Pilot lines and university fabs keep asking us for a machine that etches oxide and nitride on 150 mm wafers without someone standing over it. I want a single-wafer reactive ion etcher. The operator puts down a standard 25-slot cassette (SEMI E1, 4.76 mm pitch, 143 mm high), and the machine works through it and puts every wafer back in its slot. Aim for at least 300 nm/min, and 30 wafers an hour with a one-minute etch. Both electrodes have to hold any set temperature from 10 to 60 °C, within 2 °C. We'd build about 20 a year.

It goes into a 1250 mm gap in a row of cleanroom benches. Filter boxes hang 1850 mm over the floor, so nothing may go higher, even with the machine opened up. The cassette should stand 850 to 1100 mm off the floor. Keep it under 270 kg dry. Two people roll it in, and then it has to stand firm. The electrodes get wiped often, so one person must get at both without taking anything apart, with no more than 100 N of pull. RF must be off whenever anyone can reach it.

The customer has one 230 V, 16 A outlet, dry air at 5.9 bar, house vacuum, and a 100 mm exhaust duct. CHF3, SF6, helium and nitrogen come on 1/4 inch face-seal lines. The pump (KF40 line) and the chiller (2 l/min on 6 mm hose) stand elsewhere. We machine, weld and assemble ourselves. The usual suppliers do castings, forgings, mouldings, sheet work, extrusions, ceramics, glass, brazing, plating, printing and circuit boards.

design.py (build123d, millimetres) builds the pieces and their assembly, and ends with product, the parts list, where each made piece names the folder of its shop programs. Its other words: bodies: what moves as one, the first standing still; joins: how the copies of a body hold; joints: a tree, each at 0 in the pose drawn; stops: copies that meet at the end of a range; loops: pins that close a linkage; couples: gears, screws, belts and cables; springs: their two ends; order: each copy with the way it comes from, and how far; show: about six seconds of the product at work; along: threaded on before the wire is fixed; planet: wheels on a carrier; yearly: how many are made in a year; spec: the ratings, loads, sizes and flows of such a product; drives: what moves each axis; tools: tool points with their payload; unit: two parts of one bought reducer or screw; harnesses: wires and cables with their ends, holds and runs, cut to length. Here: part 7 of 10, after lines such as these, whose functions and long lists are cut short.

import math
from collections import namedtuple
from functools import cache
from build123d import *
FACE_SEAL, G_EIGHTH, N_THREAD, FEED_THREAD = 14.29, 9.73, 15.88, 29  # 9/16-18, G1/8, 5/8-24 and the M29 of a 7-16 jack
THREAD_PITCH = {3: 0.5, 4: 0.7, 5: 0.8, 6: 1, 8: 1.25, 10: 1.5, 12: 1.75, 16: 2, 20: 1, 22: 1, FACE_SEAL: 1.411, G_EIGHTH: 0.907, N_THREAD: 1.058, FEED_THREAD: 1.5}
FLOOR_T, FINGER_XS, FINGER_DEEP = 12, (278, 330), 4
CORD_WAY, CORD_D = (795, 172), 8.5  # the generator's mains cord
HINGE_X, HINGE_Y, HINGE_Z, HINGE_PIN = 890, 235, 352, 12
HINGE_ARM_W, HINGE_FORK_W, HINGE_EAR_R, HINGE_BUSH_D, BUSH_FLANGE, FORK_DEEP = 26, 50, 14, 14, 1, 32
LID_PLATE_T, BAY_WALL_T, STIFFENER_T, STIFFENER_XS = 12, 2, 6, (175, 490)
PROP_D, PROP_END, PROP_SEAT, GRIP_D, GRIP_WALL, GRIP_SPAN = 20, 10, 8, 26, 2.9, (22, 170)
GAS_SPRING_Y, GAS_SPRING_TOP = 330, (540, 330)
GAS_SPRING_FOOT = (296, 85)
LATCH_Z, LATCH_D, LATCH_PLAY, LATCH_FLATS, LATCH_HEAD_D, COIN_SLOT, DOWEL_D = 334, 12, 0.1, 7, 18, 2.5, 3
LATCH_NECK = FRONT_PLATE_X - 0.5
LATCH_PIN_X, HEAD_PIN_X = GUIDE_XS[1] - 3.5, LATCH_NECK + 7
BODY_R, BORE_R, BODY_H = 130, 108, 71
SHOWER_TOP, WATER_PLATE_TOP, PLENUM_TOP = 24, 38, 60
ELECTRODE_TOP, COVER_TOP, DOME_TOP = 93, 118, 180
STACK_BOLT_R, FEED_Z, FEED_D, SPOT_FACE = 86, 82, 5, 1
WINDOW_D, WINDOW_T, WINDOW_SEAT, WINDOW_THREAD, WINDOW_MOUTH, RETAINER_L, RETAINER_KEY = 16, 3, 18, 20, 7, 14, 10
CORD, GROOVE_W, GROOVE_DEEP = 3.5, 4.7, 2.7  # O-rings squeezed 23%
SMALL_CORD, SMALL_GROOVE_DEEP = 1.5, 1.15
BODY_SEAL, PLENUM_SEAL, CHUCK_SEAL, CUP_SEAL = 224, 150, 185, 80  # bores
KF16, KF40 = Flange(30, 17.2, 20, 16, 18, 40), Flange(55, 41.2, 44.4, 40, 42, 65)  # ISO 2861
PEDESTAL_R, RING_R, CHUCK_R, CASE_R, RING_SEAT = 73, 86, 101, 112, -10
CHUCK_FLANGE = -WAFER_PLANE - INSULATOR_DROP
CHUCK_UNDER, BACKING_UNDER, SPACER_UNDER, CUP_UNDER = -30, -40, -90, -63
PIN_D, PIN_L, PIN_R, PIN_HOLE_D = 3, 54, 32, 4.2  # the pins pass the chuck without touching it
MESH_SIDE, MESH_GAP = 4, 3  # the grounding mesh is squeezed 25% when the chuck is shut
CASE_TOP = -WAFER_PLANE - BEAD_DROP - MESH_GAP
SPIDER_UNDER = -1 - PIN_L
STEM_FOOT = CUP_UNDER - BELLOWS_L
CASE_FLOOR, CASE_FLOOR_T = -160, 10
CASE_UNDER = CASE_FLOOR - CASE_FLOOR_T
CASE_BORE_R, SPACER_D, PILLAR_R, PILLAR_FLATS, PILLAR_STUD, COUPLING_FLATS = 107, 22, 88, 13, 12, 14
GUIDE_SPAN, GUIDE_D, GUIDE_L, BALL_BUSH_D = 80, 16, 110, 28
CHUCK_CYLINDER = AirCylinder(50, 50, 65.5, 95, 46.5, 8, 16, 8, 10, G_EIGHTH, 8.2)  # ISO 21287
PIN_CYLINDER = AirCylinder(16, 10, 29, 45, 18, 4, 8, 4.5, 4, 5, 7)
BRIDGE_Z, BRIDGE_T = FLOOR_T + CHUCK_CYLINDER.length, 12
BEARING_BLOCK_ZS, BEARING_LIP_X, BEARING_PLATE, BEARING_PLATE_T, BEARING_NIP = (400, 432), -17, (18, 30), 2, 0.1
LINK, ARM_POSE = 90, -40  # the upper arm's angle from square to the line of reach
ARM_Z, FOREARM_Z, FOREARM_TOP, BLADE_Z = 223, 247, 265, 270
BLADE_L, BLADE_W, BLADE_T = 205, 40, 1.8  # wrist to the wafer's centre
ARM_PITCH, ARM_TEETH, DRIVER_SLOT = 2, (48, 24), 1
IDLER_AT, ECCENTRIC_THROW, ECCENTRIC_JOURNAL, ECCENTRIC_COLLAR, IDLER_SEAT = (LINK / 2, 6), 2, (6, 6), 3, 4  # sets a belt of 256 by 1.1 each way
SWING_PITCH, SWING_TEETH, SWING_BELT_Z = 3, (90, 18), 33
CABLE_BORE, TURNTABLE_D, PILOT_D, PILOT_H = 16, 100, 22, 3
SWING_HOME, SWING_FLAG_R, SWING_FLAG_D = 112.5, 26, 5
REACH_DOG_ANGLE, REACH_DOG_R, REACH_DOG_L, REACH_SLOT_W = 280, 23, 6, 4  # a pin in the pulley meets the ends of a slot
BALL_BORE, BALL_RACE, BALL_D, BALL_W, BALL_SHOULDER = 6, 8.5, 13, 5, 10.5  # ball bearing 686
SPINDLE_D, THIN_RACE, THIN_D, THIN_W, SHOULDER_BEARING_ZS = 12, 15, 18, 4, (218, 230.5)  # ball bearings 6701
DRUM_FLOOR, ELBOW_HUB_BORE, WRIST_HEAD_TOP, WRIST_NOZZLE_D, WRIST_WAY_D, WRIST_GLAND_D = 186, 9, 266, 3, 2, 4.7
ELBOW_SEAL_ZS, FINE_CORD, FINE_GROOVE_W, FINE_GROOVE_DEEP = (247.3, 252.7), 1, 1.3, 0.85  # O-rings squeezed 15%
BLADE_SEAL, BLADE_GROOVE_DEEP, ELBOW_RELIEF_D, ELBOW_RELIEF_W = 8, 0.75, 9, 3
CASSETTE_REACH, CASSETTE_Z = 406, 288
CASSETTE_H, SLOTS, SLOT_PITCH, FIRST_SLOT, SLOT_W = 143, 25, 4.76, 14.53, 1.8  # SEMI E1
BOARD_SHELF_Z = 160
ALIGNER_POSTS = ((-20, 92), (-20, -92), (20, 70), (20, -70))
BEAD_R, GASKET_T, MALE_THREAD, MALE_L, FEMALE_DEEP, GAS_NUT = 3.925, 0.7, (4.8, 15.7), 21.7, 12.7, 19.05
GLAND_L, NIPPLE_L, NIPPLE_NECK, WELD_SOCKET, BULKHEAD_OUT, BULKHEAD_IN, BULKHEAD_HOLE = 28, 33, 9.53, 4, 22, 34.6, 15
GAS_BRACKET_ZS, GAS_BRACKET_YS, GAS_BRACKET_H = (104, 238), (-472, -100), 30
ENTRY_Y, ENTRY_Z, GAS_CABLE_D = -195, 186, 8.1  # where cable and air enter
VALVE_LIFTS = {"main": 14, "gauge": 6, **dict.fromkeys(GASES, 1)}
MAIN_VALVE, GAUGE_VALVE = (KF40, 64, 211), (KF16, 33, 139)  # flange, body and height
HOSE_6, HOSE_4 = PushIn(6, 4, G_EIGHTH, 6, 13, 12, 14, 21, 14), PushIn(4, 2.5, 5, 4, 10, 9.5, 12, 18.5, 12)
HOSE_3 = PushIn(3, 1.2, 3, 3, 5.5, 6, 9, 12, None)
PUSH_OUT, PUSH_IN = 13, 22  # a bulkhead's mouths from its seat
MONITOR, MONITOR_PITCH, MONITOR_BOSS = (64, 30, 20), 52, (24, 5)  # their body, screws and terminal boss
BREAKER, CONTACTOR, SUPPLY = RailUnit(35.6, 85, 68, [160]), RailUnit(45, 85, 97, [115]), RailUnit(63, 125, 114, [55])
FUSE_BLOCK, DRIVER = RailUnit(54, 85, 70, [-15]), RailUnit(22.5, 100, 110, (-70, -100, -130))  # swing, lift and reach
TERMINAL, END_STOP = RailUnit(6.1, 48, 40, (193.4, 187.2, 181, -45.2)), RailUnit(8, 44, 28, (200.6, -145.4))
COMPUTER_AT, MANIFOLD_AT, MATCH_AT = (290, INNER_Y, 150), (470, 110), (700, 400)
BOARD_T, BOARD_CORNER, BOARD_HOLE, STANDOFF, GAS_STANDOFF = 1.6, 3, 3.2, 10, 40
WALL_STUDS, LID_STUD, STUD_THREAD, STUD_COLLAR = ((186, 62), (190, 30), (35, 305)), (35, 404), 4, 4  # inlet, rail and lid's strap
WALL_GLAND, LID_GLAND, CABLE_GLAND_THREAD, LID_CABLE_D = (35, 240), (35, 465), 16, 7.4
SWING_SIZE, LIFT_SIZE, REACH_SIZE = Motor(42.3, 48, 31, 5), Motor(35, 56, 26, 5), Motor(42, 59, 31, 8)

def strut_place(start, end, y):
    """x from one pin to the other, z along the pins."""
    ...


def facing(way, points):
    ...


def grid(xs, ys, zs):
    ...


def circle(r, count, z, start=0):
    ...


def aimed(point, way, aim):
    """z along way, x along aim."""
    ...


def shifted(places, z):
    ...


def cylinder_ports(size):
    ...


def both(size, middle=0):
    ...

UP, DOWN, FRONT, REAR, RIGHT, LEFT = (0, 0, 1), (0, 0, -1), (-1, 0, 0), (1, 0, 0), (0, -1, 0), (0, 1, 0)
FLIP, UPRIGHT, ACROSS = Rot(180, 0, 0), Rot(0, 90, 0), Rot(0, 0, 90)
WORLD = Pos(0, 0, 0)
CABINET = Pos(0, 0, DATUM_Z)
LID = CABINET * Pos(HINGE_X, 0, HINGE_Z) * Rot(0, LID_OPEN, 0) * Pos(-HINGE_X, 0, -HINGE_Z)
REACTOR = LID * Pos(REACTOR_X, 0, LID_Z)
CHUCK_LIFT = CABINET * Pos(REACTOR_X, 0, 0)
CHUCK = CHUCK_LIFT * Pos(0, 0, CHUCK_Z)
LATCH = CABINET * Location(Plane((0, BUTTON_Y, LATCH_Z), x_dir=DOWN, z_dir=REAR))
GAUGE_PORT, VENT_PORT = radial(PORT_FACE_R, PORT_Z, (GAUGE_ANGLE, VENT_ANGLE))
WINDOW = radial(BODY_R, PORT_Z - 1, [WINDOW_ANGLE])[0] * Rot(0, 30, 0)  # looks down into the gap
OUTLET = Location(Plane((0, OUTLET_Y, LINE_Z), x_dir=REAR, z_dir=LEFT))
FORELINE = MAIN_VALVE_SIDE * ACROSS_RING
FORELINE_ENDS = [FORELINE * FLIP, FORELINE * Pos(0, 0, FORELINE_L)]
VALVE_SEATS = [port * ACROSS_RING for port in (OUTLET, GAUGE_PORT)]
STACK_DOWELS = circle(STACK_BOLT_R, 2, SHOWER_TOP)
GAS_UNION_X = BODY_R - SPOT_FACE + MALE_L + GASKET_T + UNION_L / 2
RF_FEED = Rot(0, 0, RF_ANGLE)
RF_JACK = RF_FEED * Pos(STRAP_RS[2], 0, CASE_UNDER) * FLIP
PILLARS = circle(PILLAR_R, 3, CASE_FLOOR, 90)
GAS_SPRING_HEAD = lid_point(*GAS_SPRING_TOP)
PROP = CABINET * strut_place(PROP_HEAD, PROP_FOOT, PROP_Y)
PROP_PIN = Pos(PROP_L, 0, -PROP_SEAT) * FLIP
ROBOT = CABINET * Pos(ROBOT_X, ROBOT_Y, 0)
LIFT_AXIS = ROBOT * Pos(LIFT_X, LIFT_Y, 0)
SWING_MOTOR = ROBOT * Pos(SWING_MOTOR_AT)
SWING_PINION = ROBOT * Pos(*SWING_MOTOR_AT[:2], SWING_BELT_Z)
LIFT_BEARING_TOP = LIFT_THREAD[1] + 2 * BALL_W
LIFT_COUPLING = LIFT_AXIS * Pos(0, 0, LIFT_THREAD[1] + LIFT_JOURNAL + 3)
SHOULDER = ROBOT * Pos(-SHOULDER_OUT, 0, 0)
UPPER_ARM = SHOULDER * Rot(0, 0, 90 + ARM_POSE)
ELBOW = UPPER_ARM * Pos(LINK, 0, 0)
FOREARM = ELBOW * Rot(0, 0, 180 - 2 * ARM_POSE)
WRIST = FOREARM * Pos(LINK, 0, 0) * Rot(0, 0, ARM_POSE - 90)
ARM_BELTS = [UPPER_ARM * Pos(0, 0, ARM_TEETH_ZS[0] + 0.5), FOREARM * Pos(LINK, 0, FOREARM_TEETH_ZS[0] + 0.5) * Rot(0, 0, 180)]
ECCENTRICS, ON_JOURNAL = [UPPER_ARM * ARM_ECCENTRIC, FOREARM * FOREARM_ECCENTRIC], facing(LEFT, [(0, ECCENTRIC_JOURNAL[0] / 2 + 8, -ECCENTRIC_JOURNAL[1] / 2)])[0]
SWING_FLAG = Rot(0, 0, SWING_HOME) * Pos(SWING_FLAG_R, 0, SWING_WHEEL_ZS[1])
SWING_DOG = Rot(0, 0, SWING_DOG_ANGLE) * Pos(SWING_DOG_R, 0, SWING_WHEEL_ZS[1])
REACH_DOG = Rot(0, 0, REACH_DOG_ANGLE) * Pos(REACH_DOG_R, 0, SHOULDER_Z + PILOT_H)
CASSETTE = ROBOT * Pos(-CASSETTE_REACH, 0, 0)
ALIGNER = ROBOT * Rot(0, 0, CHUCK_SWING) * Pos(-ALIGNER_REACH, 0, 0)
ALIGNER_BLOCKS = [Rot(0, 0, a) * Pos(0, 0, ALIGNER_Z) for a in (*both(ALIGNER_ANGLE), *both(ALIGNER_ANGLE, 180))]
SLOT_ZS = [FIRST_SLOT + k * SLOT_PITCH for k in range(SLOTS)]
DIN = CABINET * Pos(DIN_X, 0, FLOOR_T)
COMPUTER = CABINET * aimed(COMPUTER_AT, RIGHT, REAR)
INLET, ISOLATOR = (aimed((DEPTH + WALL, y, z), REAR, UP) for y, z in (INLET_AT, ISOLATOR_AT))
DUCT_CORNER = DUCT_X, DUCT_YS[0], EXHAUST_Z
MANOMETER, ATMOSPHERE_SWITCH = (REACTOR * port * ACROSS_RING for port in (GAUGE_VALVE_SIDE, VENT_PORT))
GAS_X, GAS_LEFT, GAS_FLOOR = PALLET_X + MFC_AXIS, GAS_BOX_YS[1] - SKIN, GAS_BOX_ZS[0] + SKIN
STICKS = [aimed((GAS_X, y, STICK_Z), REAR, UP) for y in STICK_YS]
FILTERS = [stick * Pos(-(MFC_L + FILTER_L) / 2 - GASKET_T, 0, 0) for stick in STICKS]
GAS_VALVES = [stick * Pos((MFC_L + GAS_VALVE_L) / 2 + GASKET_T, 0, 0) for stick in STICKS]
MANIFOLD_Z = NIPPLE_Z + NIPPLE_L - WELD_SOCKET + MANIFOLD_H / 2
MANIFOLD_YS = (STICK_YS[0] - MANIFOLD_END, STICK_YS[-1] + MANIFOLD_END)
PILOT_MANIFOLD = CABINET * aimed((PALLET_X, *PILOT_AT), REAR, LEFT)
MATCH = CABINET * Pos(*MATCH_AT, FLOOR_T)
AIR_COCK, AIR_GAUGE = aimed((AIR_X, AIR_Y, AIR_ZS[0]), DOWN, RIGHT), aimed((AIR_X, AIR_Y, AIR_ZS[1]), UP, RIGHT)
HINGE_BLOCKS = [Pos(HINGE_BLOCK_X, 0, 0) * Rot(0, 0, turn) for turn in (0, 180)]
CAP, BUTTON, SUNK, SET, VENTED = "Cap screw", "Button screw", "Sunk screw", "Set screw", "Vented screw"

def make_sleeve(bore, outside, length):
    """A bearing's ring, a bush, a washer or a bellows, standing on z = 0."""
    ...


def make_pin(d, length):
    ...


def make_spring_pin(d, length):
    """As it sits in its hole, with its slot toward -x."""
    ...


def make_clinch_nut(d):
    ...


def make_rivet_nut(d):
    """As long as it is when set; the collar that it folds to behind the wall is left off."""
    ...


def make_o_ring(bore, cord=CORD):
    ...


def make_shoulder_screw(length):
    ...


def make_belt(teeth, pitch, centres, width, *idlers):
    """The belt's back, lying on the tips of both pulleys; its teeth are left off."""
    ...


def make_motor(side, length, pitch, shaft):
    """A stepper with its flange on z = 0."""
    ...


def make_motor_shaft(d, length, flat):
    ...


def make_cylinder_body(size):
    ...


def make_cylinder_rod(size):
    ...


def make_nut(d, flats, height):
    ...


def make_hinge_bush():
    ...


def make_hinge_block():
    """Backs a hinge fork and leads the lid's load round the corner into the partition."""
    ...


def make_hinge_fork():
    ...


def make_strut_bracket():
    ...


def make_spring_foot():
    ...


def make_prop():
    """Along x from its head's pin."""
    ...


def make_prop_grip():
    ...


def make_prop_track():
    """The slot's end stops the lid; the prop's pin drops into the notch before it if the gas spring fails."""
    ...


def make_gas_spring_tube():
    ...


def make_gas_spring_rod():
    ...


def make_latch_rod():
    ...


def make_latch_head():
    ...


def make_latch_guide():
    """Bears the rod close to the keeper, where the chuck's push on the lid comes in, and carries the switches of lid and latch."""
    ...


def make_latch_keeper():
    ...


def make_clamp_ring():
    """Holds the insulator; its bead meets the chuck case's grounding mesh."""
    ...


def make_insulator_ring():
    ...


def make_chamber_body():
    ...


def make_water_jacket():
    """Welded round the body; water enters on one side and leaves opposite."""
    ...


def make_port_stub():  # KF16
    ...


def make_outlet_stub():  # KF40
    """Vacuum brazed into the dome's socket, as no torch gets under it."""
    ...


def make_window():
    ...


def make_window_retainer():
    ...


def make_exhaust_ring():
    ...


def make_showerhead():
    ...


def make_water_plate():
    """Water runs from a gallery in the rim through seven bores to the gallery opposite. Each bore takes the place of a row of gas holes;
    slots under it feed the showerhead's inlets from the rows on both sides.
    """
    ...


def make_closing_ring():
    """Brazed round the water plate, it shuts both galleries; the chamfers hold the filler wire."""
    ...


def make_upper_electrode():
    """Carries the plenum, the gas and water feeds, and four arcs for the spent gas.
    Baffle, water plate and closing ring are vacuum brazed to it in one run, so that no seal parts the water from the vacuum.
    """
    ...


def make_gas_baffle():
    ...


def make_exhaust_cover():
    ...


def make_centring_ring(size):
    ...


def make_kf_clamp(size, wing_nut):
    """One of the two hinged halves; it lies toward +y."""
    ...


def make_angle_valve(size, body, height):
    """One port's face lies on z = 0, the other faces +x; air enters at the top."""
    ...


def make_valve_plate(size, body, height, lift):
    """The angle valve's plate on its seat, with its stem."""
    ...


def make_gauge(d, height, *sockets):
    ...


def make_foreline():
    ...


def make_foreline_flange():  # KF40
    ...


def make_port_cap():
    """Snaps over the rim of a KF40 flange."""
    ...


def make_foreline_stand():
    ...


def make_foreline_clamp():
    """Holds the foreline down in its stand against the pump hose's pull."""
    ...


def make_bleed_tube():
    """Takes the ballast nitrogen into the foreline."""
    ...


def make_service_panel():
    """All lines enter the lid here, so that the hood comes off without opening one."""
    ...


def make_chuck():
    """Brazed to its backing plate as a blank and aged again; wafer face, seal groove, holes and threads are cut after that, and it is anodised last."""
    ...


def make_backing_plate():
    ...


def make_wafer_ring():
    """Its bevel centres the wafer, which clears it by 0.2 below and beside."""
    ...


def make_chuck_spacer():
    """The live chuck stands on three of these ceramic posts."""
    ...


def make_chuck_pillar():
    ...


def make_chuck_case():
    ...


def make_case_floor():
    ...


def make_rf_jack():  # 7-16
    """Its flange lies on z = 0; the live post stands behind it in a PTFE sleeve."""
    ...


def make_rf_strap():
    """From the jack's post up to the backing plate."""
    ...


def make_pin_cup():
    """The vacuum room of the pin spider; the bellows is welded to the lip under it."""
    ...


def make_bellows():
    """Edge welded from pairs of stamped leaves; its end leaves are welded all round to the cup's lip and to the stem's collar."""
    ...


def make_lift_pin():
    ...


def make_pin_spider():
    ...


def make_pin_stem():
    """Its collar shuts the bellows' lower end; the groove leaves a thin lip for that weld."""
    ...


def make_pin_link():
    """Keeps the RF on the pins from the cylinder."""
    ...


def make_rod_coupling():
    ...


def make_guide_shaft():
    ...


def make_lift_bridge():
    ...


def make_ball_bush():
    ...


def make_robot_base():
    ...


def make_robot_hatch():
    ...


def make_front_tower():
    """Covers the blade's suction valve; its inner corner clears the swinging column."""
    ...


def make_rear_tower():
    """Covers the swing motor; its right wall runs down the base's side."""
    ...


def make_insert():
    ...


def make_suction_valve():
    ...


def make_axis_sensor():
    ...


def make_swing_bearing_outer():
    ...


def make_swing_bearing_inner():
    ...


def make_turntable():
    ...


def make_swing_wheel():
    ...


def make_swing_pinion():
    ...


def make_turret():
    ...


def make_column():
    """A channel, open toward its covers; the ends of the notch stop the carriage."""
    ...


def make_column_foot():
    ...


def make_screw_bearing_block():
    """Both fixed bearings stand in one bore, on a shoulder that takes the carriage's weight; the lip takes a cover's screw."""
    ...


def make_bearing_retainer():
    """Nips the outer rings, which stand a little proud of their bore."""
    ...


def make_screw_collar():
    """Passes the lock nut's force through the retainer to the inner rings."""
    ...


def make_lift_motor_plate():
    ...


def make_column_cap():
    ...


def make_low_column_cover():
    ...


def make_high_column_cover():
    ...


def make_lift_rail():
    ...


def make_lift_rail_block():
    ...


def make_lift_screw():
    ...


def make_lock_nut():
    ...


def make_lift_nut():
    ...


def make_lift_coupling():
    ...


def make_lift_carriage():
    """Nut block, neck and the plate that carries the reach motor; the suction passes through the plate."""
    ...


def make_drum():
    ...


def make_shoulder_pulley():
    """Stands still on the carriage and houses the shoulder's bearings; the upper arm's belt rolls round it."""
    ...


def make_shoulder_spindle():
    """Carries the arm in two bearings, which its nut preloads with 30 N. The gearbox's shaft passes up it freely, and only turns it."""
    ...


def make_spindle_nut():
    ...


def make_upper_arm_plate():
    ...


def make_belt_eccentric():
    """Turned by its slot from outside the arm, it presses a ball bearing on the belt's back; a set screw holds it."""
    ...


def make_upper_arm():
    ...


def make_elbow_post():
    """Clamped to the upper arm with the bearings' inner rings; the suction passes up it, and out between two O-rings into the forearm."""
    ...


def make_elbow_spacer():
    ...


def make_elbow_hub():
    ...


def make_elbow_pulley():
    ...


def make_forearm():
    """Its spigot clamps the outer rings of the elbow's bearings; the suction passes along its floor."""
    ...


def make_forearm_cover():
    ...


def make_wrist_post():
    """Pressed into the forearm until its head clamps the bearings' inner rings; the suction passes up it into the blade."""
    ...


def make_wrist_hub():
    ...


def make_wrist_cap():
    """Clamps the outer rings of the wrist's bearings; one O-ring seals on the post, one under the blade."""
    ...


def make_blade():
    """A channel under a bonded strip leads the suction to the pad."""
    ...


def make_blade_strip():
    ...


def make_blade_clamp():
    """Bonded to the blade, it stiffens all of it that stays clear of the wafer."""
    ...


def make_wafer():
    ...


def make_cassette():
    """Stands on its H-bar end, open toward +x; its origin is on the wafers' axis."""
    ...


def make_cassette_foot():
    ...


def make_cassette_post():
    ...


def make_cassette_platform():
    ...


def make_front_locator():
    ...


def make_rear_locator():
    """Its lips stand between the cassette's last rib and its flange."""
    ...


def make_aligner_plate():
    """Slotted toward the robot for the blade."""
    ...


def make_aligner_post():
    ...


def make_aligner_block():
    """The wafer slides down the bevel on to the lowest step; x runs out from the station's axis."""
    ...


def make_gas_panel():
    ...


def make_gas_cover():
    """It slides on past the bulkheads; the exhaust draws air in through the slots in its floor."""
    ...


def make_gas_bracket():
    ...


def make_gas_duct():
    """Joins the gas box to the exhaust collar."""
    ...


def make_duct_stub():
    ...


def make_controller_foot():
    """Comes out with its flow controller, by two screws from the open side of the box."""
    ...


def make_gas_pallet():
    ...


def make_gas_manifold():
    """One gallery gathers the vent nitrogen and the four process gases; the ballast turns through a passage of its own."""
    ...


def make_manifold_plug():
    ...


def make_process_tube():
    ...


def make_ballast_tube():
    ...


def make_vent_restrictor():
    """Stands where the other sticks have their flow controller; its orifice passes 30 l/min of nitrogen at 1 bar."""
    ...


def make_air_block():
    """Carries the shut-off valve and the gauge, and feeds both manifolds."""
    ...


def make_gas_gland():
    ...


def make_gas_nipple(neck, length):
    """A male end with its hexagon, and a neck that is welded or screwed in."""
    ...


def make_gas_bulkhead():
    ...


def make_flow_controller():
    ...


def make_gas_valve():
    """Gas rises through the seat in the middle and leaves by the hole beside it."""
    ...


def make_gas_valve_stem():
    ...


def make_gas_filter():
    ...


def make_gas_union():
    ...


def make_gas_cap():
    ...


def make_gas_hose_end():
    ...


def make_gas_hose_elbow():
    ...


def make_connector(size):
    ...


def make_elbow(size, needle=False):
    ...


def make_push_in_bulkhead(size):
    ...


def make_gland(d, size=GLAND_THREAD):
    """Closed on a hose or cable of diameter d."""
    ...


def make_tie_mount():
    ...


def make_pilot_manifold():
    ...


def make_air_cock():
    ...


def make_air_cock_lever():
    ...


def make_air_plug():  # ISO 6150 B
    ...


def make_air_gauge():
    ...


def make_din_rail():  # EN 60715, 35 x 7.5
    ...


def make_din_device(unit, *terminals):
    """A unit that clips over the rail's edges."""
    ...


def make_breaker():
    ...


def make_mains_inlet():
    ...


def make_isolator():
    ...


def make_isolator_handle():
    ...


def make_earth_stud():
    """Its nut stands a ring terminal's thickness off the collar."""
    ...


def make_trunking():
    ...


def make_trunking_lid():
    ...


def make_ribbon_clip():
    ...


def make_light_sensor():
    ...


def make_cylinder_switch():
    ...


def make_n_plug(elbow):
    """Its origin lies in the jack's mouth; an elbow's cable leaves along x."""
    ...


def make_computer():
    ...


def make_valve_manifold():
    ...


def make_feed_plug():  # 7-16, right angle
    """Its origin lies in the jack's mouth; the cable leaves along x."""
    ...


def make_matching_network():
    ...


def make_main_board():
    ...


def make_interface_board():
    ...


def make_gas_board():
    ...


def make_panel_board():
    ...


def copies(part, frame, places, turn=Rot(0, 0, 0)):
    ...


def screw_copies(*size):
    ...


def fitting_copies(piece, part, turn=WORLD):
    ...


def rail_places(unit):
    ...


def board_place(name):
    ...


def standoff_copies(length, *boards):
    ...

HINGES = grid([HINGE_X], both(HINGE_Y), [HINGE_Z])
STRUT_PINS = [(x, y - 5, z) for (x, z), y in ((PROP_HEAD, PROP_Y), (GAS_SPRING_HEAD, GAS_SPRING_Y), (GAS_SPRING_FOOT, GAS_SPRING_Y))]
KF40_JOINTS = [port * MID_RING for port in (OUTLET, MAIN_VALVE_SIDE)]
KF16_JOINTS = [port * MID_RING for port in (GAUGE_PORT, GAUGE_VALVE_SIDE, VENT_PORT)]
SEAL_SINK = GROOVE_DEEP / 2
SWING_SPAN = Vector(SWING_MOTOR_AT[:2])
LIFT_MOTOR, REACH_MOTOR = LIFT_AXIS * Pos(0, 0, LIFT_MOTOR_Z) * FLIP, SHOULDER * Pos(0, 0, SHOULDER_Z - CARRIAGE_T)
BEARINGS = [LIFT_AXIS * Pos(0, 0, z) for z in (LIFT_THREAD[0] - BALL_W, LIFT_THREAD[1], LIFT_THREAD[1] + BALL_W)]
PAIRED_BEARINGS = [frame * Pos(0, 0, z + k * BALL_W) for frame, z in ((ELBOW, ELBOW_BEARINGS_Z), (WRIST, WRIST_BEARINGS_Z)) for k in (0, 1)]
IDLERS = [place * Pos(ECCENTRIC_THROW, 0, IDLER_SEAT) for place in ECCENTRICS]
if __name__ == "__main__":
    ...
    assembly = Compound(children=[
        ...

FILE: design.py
        *copies(make_hinge_fork(), CABINET, HINGES),  # Hinge fork
        *copies(make_hinge_block(), CABINET, HINGE_BLOCKS),  # Hinge block
        *copies(make_hinge_bush(), LID, shifted(facing(LEFT, HINGES) + facing(RIGHT, HINGES), HINGE_ARM_W / 2)),  # Hinge bush
        *copies(make_pin(HINGE_PIN, HINGE_FORK_W), CABINET, shifted(facing(LEFT, HINGES), -HINGE_FORK_W / 2)),  # Hinge pin
        LID * make_strut_bracket(),  # Strut bracket-1
        CABINET * make_spring_foot(),  # Spring foot-1
        PROP * make_prop(),  # Prop-1
        PROP * Pos(GRIP_SPAN[0], 0, 0) * UPRIGHT * make_prop_grip(),  # Prop grip-1
        PROP * PROP_PIN * make_shoulder_screw(16),  # Prop pin-1
        CABINET * make_prop_track(),  # Prop track-1
        CABINET * strut_place(GAS_SPRING_FOOT, GAS_SPRING_HEAD, GAS_SPRING_Y) * make_gas_spring_tube(),  # Gas spring tube-1
        CABINET * strut_place(GAS_SPRING_HEAD, GAS_SPRING_FOOT, GAS_SPRING_Y) * make_gas_spring_rod(),  # Gas spring rod-1
        *copies(make_shoulder_screw(10), CABINET, facing(LEFT, STRUT_PINS)),  # Shoulder screw
        LATCH * make_latch_rod(),  # Latch rod-1
        LATCH * make_latch_head(),  # Latch head-1
        LATCH * Pos(-5, 0, HEAD_PIN_X) * UPRIGHT * make_spring_pin(DOWEL_D, 10),  # Head pin-1
        LATCH * Pos(-5, 0, LATCH_PIN_X) * UPRIGHT * make_spring_pin(DOWEL_D, 18),  # Latch pin-1
        LATCH * Pos(0, 0, LATCH_NECK) * make_sleeve(13, 24, 0.5),  # Latch washer-1
        CABINET * make_latch_guide(),  # Latch guide-1
        LID * make_latch_keeper(),  # Latch keeper-1

        REACTOR * make_clamp_ring(),  # Clamp ring-1
        REACTOR * make_insulator_ring(),  # Insulator ring-1
        REACTOR * make_chamber_body(),  # Chamber body-1
        REACTOR * make_water_jacket(),  # Water jacket-1
        *copies(make_port_stub(), REACTOR, (GAUGE_PORT, VENT_PORT)),  # Port stub
        REACTOR * OUTLET * make_outlet_stub(),  # Outlet stub-1
        REACTOR * WINDOW * Pos(0, 0, -WINDOW_SEAT - SMALL_GROOVE_DEEP / 2) * make_o_ring(11, SMALL_CORD),  # Window seal-1
        REACTOR * WINDOW * Pos(0, 0, -WINDOW_SEAT) * make_window(),  # Window-1
        REACTOR * WINDOW * Pos(0, 0, WINDOW_T - WINDOW_SEAT) * make_sleeve(10.5, WINDOW_D, 1),  # Window washer-1
        REACTOR * WINDOW * Pos(0, 0, -RETAINER_L) * make_window_retainer(),  # Window retainer-1
        REACTOR * make_exhaust_ring(),  # Exhaust ring-1
        REACTOR * make_showerhead(),  # Showerhead-1
        REACTOR * make_water_plate(),  # Water plate-1
        REACTOR * make_closing_ring(),  # Closing ring-1
        *copies(make_pin(3, 10), REACTOR, STACK_DOWELS, Pos(0, 0, -5)),  # Dowel
        REACTOR * make_upper_electrode(),  # Upper electrode-1
        REACTOR * make_gas_baffle(),  # Gas baffle-1
        REACTOR * make_exhaust_cover(),  # Exhaust cover-1
        *copies(make_o_ring(BODY_SEAL), REACTOR, grid([0], [0], (LID_PLATE_T + SEAL_SINK, BODY_H - SEAL_SINK, ELECTRODE_TOP + SEAL_SINK))),  # Body seal
        REACTOR * Pos(0, 0, SHOWER_TOP - SEAL_SINK) * make_o_ring(PLENUM_SEAL),  # Plenum seal-1
        REACTOR * VALVE_SEATS[0] * make_angle_valve(*MAIN_VALVE),  # Main valve-1
        REACTOR * VALVE_SEATS[0] * make_valve_plate(*MAIN_VALVE, VALVE_LIFTS["main"]),  # Main valve plate-1
        REACTOR * VALVE_SEATS[1] * make_angle_valve(*GAUGE_VALVE),  # Gauge valve-1
        REACTOR * VALVE_SEATS[1] * make_valve_plate(*GAUGE_VALVE, VALVE_LIFTS["gauge"]),  # Gauge valve plate-1
        MANOMETER * make_gauge(55, 115, "manometer"),  # Manometer-1
        ATMOSPHERE_SWITCH * make_gauge(32, 80),  # Atmosphere switch-1
        REACTOR * FORELINE * make_foreline(),  # Foreline-1
        *copies(make_foreline_flange(), REACTOR, FORELINE_ENDS),  # Foreline flange
        REACTOR * FORELINE_ENDS[1] * make_port_cap(),  # Port cap-1
        REACTOR * make_foreline_stand(),  # Foreline stand-1
        REACTOR * make_foreline_clamp(),  # Foreline clamp-1
        REACTOR * make_bleed_tube(),  # Bleed tube-1
        REACTOR * Pos(GAS_UNION_X, 0, FEED_Z) * make_gas_union(),  # Gas union-1
        LID * make_service_panel(),  # Service panel-1
        *copies(make_centring_ring(KF40), REACTOR, KF40_JOINTS),  # KF40 ring
        *copies(make_kf_clamp(KF40, True), REACTOR, KF40_JOINTS),  # KF40 clamp
        *copies(make_kf_clamp(KF40, False), REACTOR, KF40_JOINTS, FLIP),  # KF40 clamp jaw
        *copies(make_centring_ring(KF16), REACTOR, KF16_JOINTS),  # KF16 ring
        *copies(make_kf_clamp(KF16, True), REACTOR, KF16_JOINTS),  # KF16 clamp
        *copies(make_kf_clamp(KF16, False), REACTOR, KF16_JOINTS, FLIP),  # KF16 clamp jaw

        CHUCK * make_chuck(),  # Chuck-1
        CHUCK * make_backing_plate(),  # Backing plate-1
        CHUCK * make_wafer_ring(),  # Wafer ring-1
        CHUCK * Pos(0, 0, CHUCK_FLANGE - GROOVE_DEEP + CORD / 2) * make_o_ring(CHUCK_SEAL),  # Chuck seal-1
        *copies(make_chuck_spacer(), CHUCK, [(x, y, SPACER_UNDER) for x, y, _ in PILLARS]),  # Chuck spacer
        CHUCK * make_chuck_case(),  # Chuck case-1
        CHUCK * Pos(0, 0, CASE_TOP) * make_sleeve(*both(MESH_SIDE, CASE_R + CASE_BORE_R), MESH_SIDE),  # Grounding mesh-1
        CHUCK * make_case_floor(),  # Case floor-1
        *copies(make_chuck_pillar(), CHUCK, PILLARS),  # Chuck pillar
        CHUCK * RF_JACK * make_rf_jack(),  # RF jack-1
        CHUCK * RF_FEED * make_rf_strap(),  # RF strap-1
        CHUCK * make_pin_cup(),  # Pin cup-1
        CHUCK * Pos(0, 0, BACKING_UNDER - SEAL_SINK) * make_o_ring(CUP_SEAL),  # Cup seal-1
        *copies(make_lift_pin(), CHUCK, circle(PIN_R, 3, SPIDER_UNDER, 90)),  # Lift pin
        CHUCK * make_pin_spider(),  # Pin spider-1
        CHUCK * make_pin_stem(),  # Pin stem-1
        CHUCK * Pos(0, 0, STEM_FOOT) * make_bellows(),  # Bellows-1
        CHUCK * make_pin_link(),  # Pin link-1
        CHUCK * Pos(0, 0, CASE_FLOOR) * make_cylinder_body(PIN_CYLINDER),  # Pin cylinder-1
        CHUCK * Pos(0, 0, CASE_FLOOR) * make_cylinder_rod(PIN_CYLINDER),  # Pin cylinder rod-1
        CHUCK * make_rod_coupling(),  # Rod coupling-1
        *copies(make_guide_shaft(), CHUCK, grid(both(GUIDE_SPAN), [0], [CASE_UNDER])),  # Guide shaft
        CHUCK_LIFT * Pos(0, 0, FLOOR_T) * make_cylinder_body(CHUCK_CYLINDER),  # Chuck cylinder-1
        CHUCK_LIFT * Pos(0, 0, FLOOR_T) * make_cylinder_rod(CHUCK_CYLINDER),  # Chuck cylinder rod-1
        CHUCK_LIFT * make_lift_bridge(),  # Lift bridge-1
        *copies(make_ball_bush(), CHUCK_LIFT, grid(both(GUIDE_SPAN), [0], [BRIDGE_Z + BRIDGE_T])),  # Ball bush

        ROBOT * make_robot_base(),  # Robot base-1
        ROBOT * make_robot_hatch(),  # Robot hatch-1
        ROBOT * make_front_tower(),  # Front tower-1
        ROBOT * make_rear_tower(),  # Rear tower-1
        *fitting_copies("Tower insert", make_insert()),  # Tower insert
        ROBOT * make_suction_valve(),  # Suction valve-1
        *fitting_copies("Axis sensor", make_axis_sensor()),  # Axis sensor
        *fitting_copies("Motor washer", make_sleeve(3.2, 9, 0.8)),  # Motor washer
        SWING_MOTOR * FLIP * make_motor(*SWING_SIZE),  # Swing motor-1
        SWING_MOTOR * FLIP * make_motor_shaft(5, 24, 15),  # Swing motor shaft-1
        SWING_PINION * make_swing_pinion(),  # Swing pinion-1
        ROBOT * Location(Plane((0, 0, SWING_BELT_Z), x_dir=SWING_SPAN, z_dir=UP)) * make_belt(SWING_TEETH, SWING_PITCH, SWING_SPAN.length, 9),  # Swing belt-1
        ROBOT * make_swing_wheel(),  # Swing wheel-1
        ROBOT * SWING_FLAG * Pos(0, 0, -8) * make_spring_pin(SWING_FLAG_D, 16),  # Swing flag-1
        ROBOT * SWING_DOG * Pos(0, 0, -8) * make_spring_pin(SWING_FLAG_D, 16),  # Swing dog-1
        ROBOT * make_swing_bearing_outer(),  # Swing bearing outer-1
        ROBOT * make_swing_bearing_inner(),  # Swing bearing inner-1
        ROBOT * make_turntable(),  # Turntable-1
        ROBOT * make_turret(),  # Turret-1
        ROBOT * make_column(),  # Column-1
        ROBOT * make_column_foot(),  # Column foot-1
        ROBOT * make_screw_bearing_block(),  # Screw bearing block-1

        ROBOT * make_lift_motor_plate(),  # Lift motor plate-1
        ROBOT * make_column_cap(),  # Column cap-1
        ROBOT * make_low_column_cover(),  # Low column cover-1
        ROBOT * make_high_column_cover(),  # High column cover-1
        ROBOT * make_lift_rail(),  # Lift rail-1
        ROBOT * make_lift_rail_block(),  # Lift rail block-1
        LIFT_AXIS * make_lift_screw(),  # Lift screw-1
        LIFT_AXIS * make_lift_nut(),  # Lift nut-1
        LIFT_AXIS * Pos(0, 0, LIFT_BEARING_TOP) * make_bearing_retainer(),  # Bearing retainer-1
        LIFT_AXIS * Pos(0, 0, LIFT_BEARING_TOP) * make_screw_collar(),  # Screw collar-1
        LIFT_AXIS * Pos(0, 0, LIFT_BEARING_TOP + BEARING_PLATE_T) * make_lock_nut(),  # Lock nut-1
        LIFT_COUPLING * make_lift_coupling(),  # Lift coupling-1
        LIFT_MOTOR * make_motor(*LIFT_SIZE),  # Lift motor-1
        LIFT_MOTOR * make_motor_shaft(5, 22, 12),  # Lift motor shaft-1
        *copies(make_sleeve(BALL_BORE, BALL_RACE, BALL_W), WORLD, BEARINGS),  # Bearing inner
        *copies(make_sleeve(BALL_RACE + 0.1, BALL_D, BALL_W), WORLD, BEARINGS),  # Bearing outer
        *copies(make_sleeve(BALL_BORE, BALL_D, BALL_W), WORLD, IDLERS),  # Idler bearing
        *copies(make_sleeve(BALL_BORE, BALL_RACE, BALL_W), WORLD, PAIRED_BEARINGS),  # Paired bearing inner
        *copies(make_sleeve(BALL_RACE + 0.1, BALL_D, BALL_W), WORLD, PAIRED_BEARINGS),  # Paired bearing outer
        *copies(make_sleeve(SPINDLE_D, THIN_RACE, THIN_W), SHOULDER, grid([0], [0], SHOULDER_BEARING_ZS)),  # Shoulder bearing inner
        *copies(make_sleeve(THIN_RACE + 0.1, THIN_D, THIN_W), SHOULDER, grid([0], [0], SHOULDER_BEARING_ZS)),  # Shoulder bearing outer
        ROBOT * make_lift_carriage(),  # Lift carriage-1
        SHOULDER * make_drum(),  # Drum-1
        REACH_MOTOR * make_motor(*REACH_SIZE),  # Reach motor-1
        REACH_MOTOR * Rot(0, 0, 90 + ARM_POSE) * make_motor_shaft(8, 34, 10),  # Reach motor shaft-1
        SHOULDER * make_shoulder_pulley(),  # Shoulder pulley-1
        UPPER_ARM * make_shoulder_spindle(),  # Shoulder spindle-1
        UPPER_ARM * Pos(0, 0, SHOULDER_BEARING_ZS[0]) * make_spindle_nut(),  # Spindle nut-1
        SHOULDER * REACH_DOG * Pos(0, 0, -PILOT_H) * make_spring_pin(DOWEL_D, REACH_DOG_L),  # Reach dog-1
        UPPER_ARM * make_upper_arm_plate(),  # Upper arm plate-1
        UPPER_ARM * make_upper_arm(),  # Upper arm-1
        *copies(make_belt(ARM_TEETH, ARM_PITCH, LINK, 6, IDLER_AT), WORLD, ARM_BELTS),  # Arm belt
        *copies(make_belt_eccentric(), WORLD, ECCENTRICS),  # Belt eccentric
        ELBOW * make_elbow_post(),  # Elbow post-1
        ELBOW * make_elbow_spacer(),  # Elbow spacer-1
        ELBOW * Pos(0, 0, ARM_Z) * FLIP * make_nut(BALL_BORE, 10, 3),  # Elbow nut-1
        *copies(make_o_ring(BALL_BORE, FINE_CORD), ELBOW, grid([0], [0], ELBOW_SEAL_ZS)),  # Elbow seal
        FOREARM * make_elbow_hub(),  # Elbow hub-1
        ELBOW * make_elbow_pulley(),  # Elbow pulley-1
        FOREARM * make_forearm(),  # Forearm-1
        FOREARM * make_forearm_cover(),  # Forearm cover-1
        FOREARM * Pos(LINK, 0, 0) * make_wrist_post(),  # Wrist post-1
        WRIST * make_wrist_hub(),  # Wrist hub-1
        WRIST * make_wrist_cap(),  # Wrist cap-1
        WRIST * Pos(0, 0, BLADE_Z - FINE_GROOVE_W / 2) * make_o_ring(WRIST_NOZZLE_D, FINE_CORD),  # Wrist seal-1
        WRIST * Pos(0, 0, BLADE_Z - BLADE_GROOVE_DEEP / 2) * make_o_ring(BLADE_SEAL, FINE_CORD),  # Blade seal-1
        WRIST * make_blade(),  # Blade-1
        WRIST * make_blade_strip(),  # Blade strip-1
        WRIST * make_blade_clamp(),  # Blade clamp-1

        CASSETTE * make_cassette_foot(),  # Cassette foot-1
        CASSETTE * make_cassette_post(),  # Cassette post-1
        CASSETTE * make_cassette_platform(),  # Cassette platform-1
        CASSETTE * make_front_locator(),  # Front locator-1
        CASSETTE * make_rear_locator(),  # Rear locator-1
        CASSETTE * Pos(0, 0, CASSETTE_Z) * make_cassette(),  # Cassette-1
        *copies(make_wafer(), WORLD, [WRIST * Pos(BLADE_L, 0, BLADE_Z + BLADE_T)] + [CASSETTE * Pos(0, 0, CASSETTE_Z + z - SLOT_W / 2) for z in SLOT_ZS[1:]]),  # Wafer
        ALIGNER * make_aligner_plate(),  # Aligner plate-1
        *copies(make_aligner_post(), ALIGNER, [(x, y, BOARD_SHELF_Z) for x, y in ALIGNER_POSTS]),  # Aligner post
        *copies(make_aligner_block(), ALIGNER, ALIGNER_BLOCKS),  # Aligner block

        CABINET * make_gas_panel(),  # Gas panel-1
        CABINET * make_gas_cover(),  # Gas cover-1
        *copies(make_gas_bracket(), CABINET, grid([0], [0], GAS_BRACKET_ZS)),  # Gas bracket
        CABINET * aimed(DUCT_CORNER, LEFT, REAR) * make_gas_duct(),  # Gas duct-1
        CABINET * aimed(DUCT_CORNER, REAR, LEFT) * make_duct_stub(),  # Duct stub-1
        CABINET * make_gas_pallet(),  # Gas pallet-1
        *copies(make_controller_foot(), CABINET, STICKS[1:]),  # Controller foot
        CABINET * make_gas_manifold(),  # Gas manifold-1
        *copies(make_manifold_plug(), CABINET, facing(RIGHT, [(GAS_X, MANIFOLD_YS[0], MANIFOLD_Z)])),  # Manifold plug
        CABINET * make_process_tube(),  # Process tube-1
        CABINET * make_ballast_tube(),  # Ballast tube-1
        CABINET * STICKS[0] * UPRIGHT * make_vent_restrictor(),  # Vent restrictor-1
        *copies(make_flow_controller(), CABINET, STICKS[1:]),  # Flow controller
        *copies(make_gas_filter(), CABINET, FILTERS),  # Gas filter
        *copies(make_gas_valve(), CABINET, GAS_VALVES),  # Gas valve
        *copies(make_gas_valve_stem(), CABINET, GAS_VALVES),  # Gas valve stem
        PILOT_MANIFOLD * make_pilot_manifold(),  # Pilot manifold-1
        CABINET * make_air_block(),  # Air block-1
        CABINET * AIR_COCK * make_air_cock(),  # Air cock-1
        CABINET * AIR_COCK * make_air_cock_lever(),  # Air cock lever-1
        CABINET * AIR_COCK * Pos(0, 0, 32) * make_air_plug(),  # Air plug-1
        CABINET * AIR_GAUGE * make_air_gauge(),  # Air gauge-1

        *fitting_copies("Gas bulkhead", make_gas_bulkhead()),  # Gas bulkhead
        *fitting_copies("Gas bulkhead nut", make_nut(FACE_SEAL, GAS_NUT, 5)),  # Gas bulkhead nut
        *fitting_copies("Gas nipple", make_gas_nipple(NIPPLE_NECK, NIPPLE_L)),  # Gas nipple
        *fitting_copies("Gas connector", make_gas_nipple(G_EIGHTH, MALE_L + HOSE_6.stud), Pos(0, 0, MALE_L)),  # Gas connector
        *fitting_copies("Gas gland", make_gas_gland()),  # Gas gland
        *fitting_copies("Gas gasket", make_sleeve(5.6, 11.9, GASKET_T)),  # Gas gasket
        *fitting_copies("Gas hose end", make_gas_hose_end()),  # Gas hose end
        *fitting_copies("Gas cap", make_gas_cap()),  # Gas cap
        *fitting_copies("N plug", make_n_plug(False)),  # N plug
        *fitting_copies("N elbow plug", make_n_plug(True)),  # N elbow plug
        *fitting_copies("Feed plug", make_feed_plug()),  # Feed plug
        *fitting_copies("Gas hose elbow", make_gas_hose_elbow()),  # Gas hose elbow
        *fitting_copies("Water bulkhead", make_push_in_bulkhead(HOSE_6)),  # Water bulkhead
        *fitting_copies("Water bulkhead nut", make_nut(HOSE_6.bulkhead, HOSE_6.bulkhead + 3, 4)),  # Water bulkhead nut
        *fitting_copies("Water connector", make_connector(HOSE_6)),  # Water connector
        *fitting_copies("Water gland", make_gland(HOSE_6.d)),  # Water gland
        *fitting_copies("Air bulkhead", make_push_in_bulkhead(HOSE_4)),  # Air bulkhead
        *fitting_copies("Air bulkhead nut", make_nut(HOSE_4.bulkhead, HOSE_4.bulkhead + 3, 4)),  # Air bulkhead nut
        *fitting_copies("Air connector", make_connector(HOSE_4)),  # Air connector
        *fitting_copies("Air gland", make_gland(HOSE_4.d)),  # Air gland
        *fitting_copies("Large elbow", make_elbow(HOSE_6)),  # Large elbow
        *fitting_copies("Small elbow", make_elbow(HOSE_4)),  # Small elbow
        *fitting_copies("Suction elbow", make_elbow(HOSE_3)),  # Suction elbow
        *fitting_copies("Suction connector", make_connector(HOSE_3)),  # Suction connector
        *fitting_copies("Chuck throttle", make_elbow(HOSE_6, needle=True)),  # Chuck throttle
        *fitting_copies("Pin throttle", make_elbow(HOSE_4, needle=True)),  # Pin throttle
        *fitting_copies("Tie mount", make_tie_mount()),  # Tie mount

        DIN * make_din_rail(),  # Din rail-1
        CABINET * INLET * make_mains_inlet(),  # Mains inlet-1
        CABINET * ISOLATOR * make_isolator(),  # Isolator-1
        CABINET * ISOLATOR * make_isolator_handle(),  # Isolator handle-1
        *copies(make_breaker(), WORLD, rail_places(BREAKER)),  # Breaker
        *copies(make_din_device(CONTACTOR, "contactor in", "contactor out", "contactor coil"), WORLD, rail_places(CONTACTOR)),  # Contactor
        *copies(make_din_device(SUPPLY, "supply in", "supply out"), WORLD, rail_places(SUPPLY)),  # Power supply
        *copies(make_din_device(FUSE_BLOCK, "fuses in", "fuses earth", "fuses board", "fuses computer", "fuses screen"), WORLD, rail_places(FUSE_BLOCK)),  # Fuse block
        *copies(make_din_device(DRIVER, "driver motor", "driver control"), WORLD, rail_places(DRIVER)),  # Stepper driver
        *copies(make_din_device(TERMINAL, "terminal front", "terminal rear"), WORLD, rail_places(TERMINAL)),  # Terminal
        *copies(make_din_device(END_STOP), WORLD, rail_places(END_STOP)),  # End stop
        CABINET * make_trunking(),  # Trunking-1
        CABINET * make_trunking_lid(),  # Trunking lid-1
        *fitting_copies("Earth stud", make_earth_stud()),  # Earth stud
        *fitting_copies("Earth stud nut", make_nut(STUD_THREAD, 7, STUD_COLLAR)),  # Earth stud nut
        *fitting_copies("Cable gland", make_gland(LID_CABLE_D, CABLE_GLAND_THREAD)),  # Cable gland
        *fitting_copies("Cord gland", make_gland(CORD_D, CABLE_GLAND_THREAD)),  # Cord gland
        *fitting_copies("Box gland", make_gland(GAS_CABLE_D, CABLE_GLAND_THREAD)),  # Box gland
        *fitting_copies("Cable gland nut", make_nut(CABLE_GLAND_THREAD, 19, 4)),  # Cable gland nut
        *fitting_copies("Ribbon clip", make_ribbon_clip()),  # Ribbon clip
        *fitting_copies("Light sensor", make_light_sensor()),  # Light sensor
        *fitting_copies("Cylinder switch", make_cylinder_switch()),  # Cylinder switch
        COMPUTER * make_computer(),  # Computer-1
        CABINET * Pos(*MANIFOLD_AT, FLOOR_T) * make_valve_manifold(),  # Valve manifold-1
        MATCH * make_matching_network(),  # Matching network-1
        board_place("Main board") * make_main_board(),  # Main board-1
        board_place("Interface board") * make_interface_board(),  # Interface board-1
        board_place("Gas board") * make_gas_board(),  # Gas board-1
        board_place("Panel board") * make_panel_board(),  # Panel board-1
        *standoff_copies(STANDOFF, "Main board", "Interface board", "Panel board"),  # Board standoff
        *standoff_copies(GAS_STANDOFF, "Gas board"),  # Long standoff

        *fitting_copies("Clinch nut M3", make_clinch_nut(3)),  # Clinch nut M3
        *fitting_copies("Clinch nut M4", make_clinch_nut(4)),  # Clinch nut M4
        *fitting_copies("Clinch nut M5", make_clinch_nut(5)),  # Clinch nut M5
        *fitting_copies("Rivet nut M4", make_rivet_nut(4)),  # Rivet nut M4
        *screw_copies(BUTTON, 3, 6),  # Button screw M3x6
        *screw_copies(BUTTON, 3, 10),  # Button screw M3x10
        *screw_copies(BUTTON, 4, 6),  # Button screw M4x6
        *screw_copies(BUTTON, 4, 8),  # Button screw M4x8
        *screw_copies(BUTTON, 4, 10),  # Button screw M4x10
        *screw_copies(BUTTON, 4, 12),  # Button screw M4x12
        *screw_copies(BUTTON, 5, 8),  # Button screw M5x8
        *screw_copies(BUTTON, 5, 10),  # Button screw M5x10
        *screw_copies(BUTTON, 5, 12),  # Button screw M5x12
        *screw_copies(CAP, 3, 8),  # Cap screw M3x8
        *screw_copies(CAP, 3, 10),  # Cap screw M3x10
        *screw_copies(CAP, 3, 16),  # Cap screw M3x16
        *screw_copies(CAP, 3, 30),  # Cap screw M3x30
        *screw_copies(CAP, 3, 35),  # Cap screw M3x35
        *screw_copies(CAP, 4, 8),  # Cap screw M4x8
        *screw_copies(CAP, 4, 10),  # Cap screw M4x10
        *screw_copies(CAP, 4, 12),  # Cap screw M4x12
        *screw_copies(CAP, 4, 16),  # Cap screw M4x16
        *screw_copies(CAP, 4, 20),  # Cap screw M4x20
        *screw_copies(CAP, 4, 22),  # Cap screw M4x22
        *screw_copies(CAP, 4, 25),  # Cap screw M4x25
        *screw_copies(CAP, 4, 30),  # Cap screw M4x30
        *screw_copies(CAP, 4, 35),  # Cap screw M4x35
        *screw_copies(CAP, 5, 25),  # Cap screw M5x25
        *screw_copies(CAP, 5, 60),  # Cap screw M5x60
        *screw_copies(CAP, 6, 16),  # Cap screw M6x16
        *screw_copies(CAP, 6, 45),  # Cap screw M6x45
        *screw_copies(CAP, 8, 12),  # Cap screw M8x12
        *screw_copies(CAP, 8, 25),  # Cap screw M8x25
        *screw_copies(SET, 3, 4),  # Set screw M3x4
        *screw_copies(SET, 3, 6),  # Set screw M3x6
        *screw_copies(SET, 3, 8),  # Set screw M3x8
        *screw_copies(SET, 4, 8),  # Set screw M4x8
        *screw_copies(SET, 6, 30),  # Set screw M6x30
        *screw_copies(SUNK, 3, 10),  # Sunk screw M3x10
        *screw_copies(SUNK, 3, 12),  # Sunk screw M3x12
        *screw_copies(SUNK, 3, 16),  # Sunk screw M3x16
        *screw_copies(SUNK, 4, 12),  # Sunk screw M4x12
        *screw_copies(SUNK, 4, 16),  # Sunk screw M4x16
        *screw_copies(SUNK, 4, 25),  # Sunk screw M4x25
        *screw_copies(SUNK, 6, 16),  # Sunk screw M6x16
        *screw_copies(SUNK, 6, 20),  # Sunk screw M6x20
        *screw_copies(SUNK, 6, 25),  # Sunk screw M6x25
        *screw_copies(SUNK, 8, 25),  # Sunk screw M8x25
        *screw_copies(VENTED, 4, 60),  # Vented screw M4x60
    ])


# ---------------------------------------------------------------- pieces
STAINLESS, CLEAN_STEEL, PLATE, SHEET, ACETAL = "stainless steel 304", "stainless steel 316L", "aluminium 6061-T6", "aluminium 5052-H32", "acetal (POM)"
BEARING_STEEL = "bearing steel 100Cr6"
BRUSHED, BARE, BLACK, HARD_ANODISED = "stainless steel", "aluminium", "#17171a paint", "#3a3a38 hard anodised"
GOLD_ANODISED, BLACK_ANODISED = "#a8893a anodised", "#17171a anodised"
ROBOT_GREY, CREAM, BLACK_PLASTIC, GREY_PLASTIC = "#b9bcb6 paint", "#e6dfc8 plastic", "#1b1b1d plastic", "light grey plastic"


def made(material, finish, *names, **more):
    return {name: {"folder": name.lower().replace(" ", "_"), "material": material, "finish": finish, **more} for name in names}


def bought(name, material, finish, grams, threads=None, **more):
    return {"bought": name, "material": material, "finish": finish, "grams": grams, **({"threads": threads} if threads else {}), **more}


def at(frame, x=0, y=0, z=0):
    return [round(v, 3) for v in (frame * Pos(x, y, z)).position]


def along(frame, way):
    return [round(v, 6) for v in (frame * Pos(way)).position - frame.position]


def thread(d, z0, z1, male=False, places=(WORLD,), pitch=None):
    return [{"male": male, "d": d, "pitch": pitch or THREAD_PITCH[d], "from": at(Location(p), z=z0), "to": at(Location(p), z=z1)} for p in places]


def motor_threads(pitch):
    return thread(3, 0, -6, places=grid(both(pitch / 2), both(pitch / 2), [0]))


def male_threads(places, length=MALE_THREAD[1]):
    return thread(FACE_SEAL, -MALE_THREAD[0], -length, True, places)


def female_threads(places):
    return thread(FACE_SEAL, FEMALE_DEEP, 1, False, places)


def spring_pin(d, length, grams):
    return bought(f"slotted spring pin ISO 8752 {d} x {length}, heavy duty", "spring steel", "blackened steel", grams)


def gas_part(name, grams, threads=None):
    return bought(name, CLEAN_STEEL, BRUSHED, grams, threads)


def push_in_part(name, size, grams):
    port = "G1/8" if size is HOSE_6 else f"M{size.port}"
    return bought(f"{name} {port}, {size.d} mm tube, all metal, FKM seals, 16 bar", "brass", "nickel", grams, thread(size.port, 0, -size.stud, True))


def push_in_bulkhead(name, size, grams):
    unit = f"push-in bulkhead union, {size.d} mm tube, all metal, FKM seals, 16 bar"
    return {name: bought(unit, "brass", "nickel", grams, thread(size.bulkhead, 0, 2.5 - PUSH_IN, True, pitch=1)),
            f"{name} nut": bought(f"panel nut M{size.bulkhead} x 1", "brass", "nickel", 3, thread(size.bulkhead, 0, 4, pitch=1))}


def angle_valve(name, flange, valve, grams, plate_grams):
    unit = f"vacuum angle valve {flange}, air to open, spring to shut, bellows sealed"
    return {name: bought(unit, BARE, BARE, grams, thread(HOSE_4.port, valve[2], valve[2] - 6)), f"{name} plate": bought(unit, CLEAN_STEEL, BRUSHED, plate_grams)}


def air_cylinder(name, size, grams, rod_grams):
    unit, top = f"air cylinder ISO 21287, bore {size.bore}, stroke {size.stroke}, magnetic piston, rod tapped M{size.rod_thread}", size.length + size.proud
    corners = grid(both(size.pitch / 2), both(size.pitch / 2), (0, size.length - 2 * size.thread))
    ports = thread(size.port, 0, 1.5 - size.port_in, places=cylinder_ports(size))
    return {name: bought(unit, BARE, BARE, grams, thread(size.thread, 0, 2 * size.thread, places=corners) + ports),
            f"{name} rod": bought(unit, STAINLESS, BRUSHED, rod_grams, thread(size.rod_thread, top, top - size.rod_thread - 6))}


CASTOR = "swivel castor, stem 80 x 32, M12 x 25, 100 kg"
RF_GENERATOR = "RF generator 13.56 MHz 1000 W, 230 V, air cooled"
LIT_BUTTON = "lit square push button 22 mm, 24 V"
STOP_BUTTON = "emergency stop button 40 mm, twist release, 2 NC"
INTERLOCK_SWITCH = "plunger interlock switch, 1 NO, 4 mm overtravel, 24 V"
MONITOR_THREADS = thread(4, 0, 9, places=grid(both(MONITOR_PITCH / 2), [0], [0]))
PAIRED_BEARING, THIN_BEARING = "ball bearing 686, 6 x 13 x 5, of a matched back-to-back pair with 20 N preload", "ball bearing 6701, 12 x 18 x 4, shielded"
MAIN_SWITCH = "rotary isolator switch, 2-pole, 230 V 25 A, lockable, for a 22 mm hole"
WIRING_DUCT = "slotted wiring duct 40 x 25 x 385 with lid"
TOGGLE = "miniature toggle switch, on-off-on, 6 mm bush"
TOUCH_SCREEN = "open-frame touch screen 15 inch, 24 V 20 W"
GAS_SPRING = "gas spring with eyes 8/18, stroke 250, length 585, 350 N"
DIAPHRAGM_VALVE, AIR_BALL_VALVE = "diaphragm valve, air to open, spring to shut, 1/4 face seal female", "air shut-off ball valve G1/8, bore 5.5, with wing lever, 15 bar"
SWING_STEPPER, LIFT_STEPPER = "stepper motor NEMA 17 x 48, 24 V 1.7 A", "stepper motor NEMA 14 with spring brake, 24 V 1 A"
REACH_STEPPER = "stepper motor NEMA 17 with planetary gearbox 10:1, 24 V 1 A"
SWING_BEARING, BALL_SCREW, PROFILE_RAIL = "crossed roller bearing with mounting holes, bore 35, outside 95, width 15", "ball screw and nut 8 x 2, thread 240 long, 1.3 kN", "miniature profile rail 12 x 225 with long block"
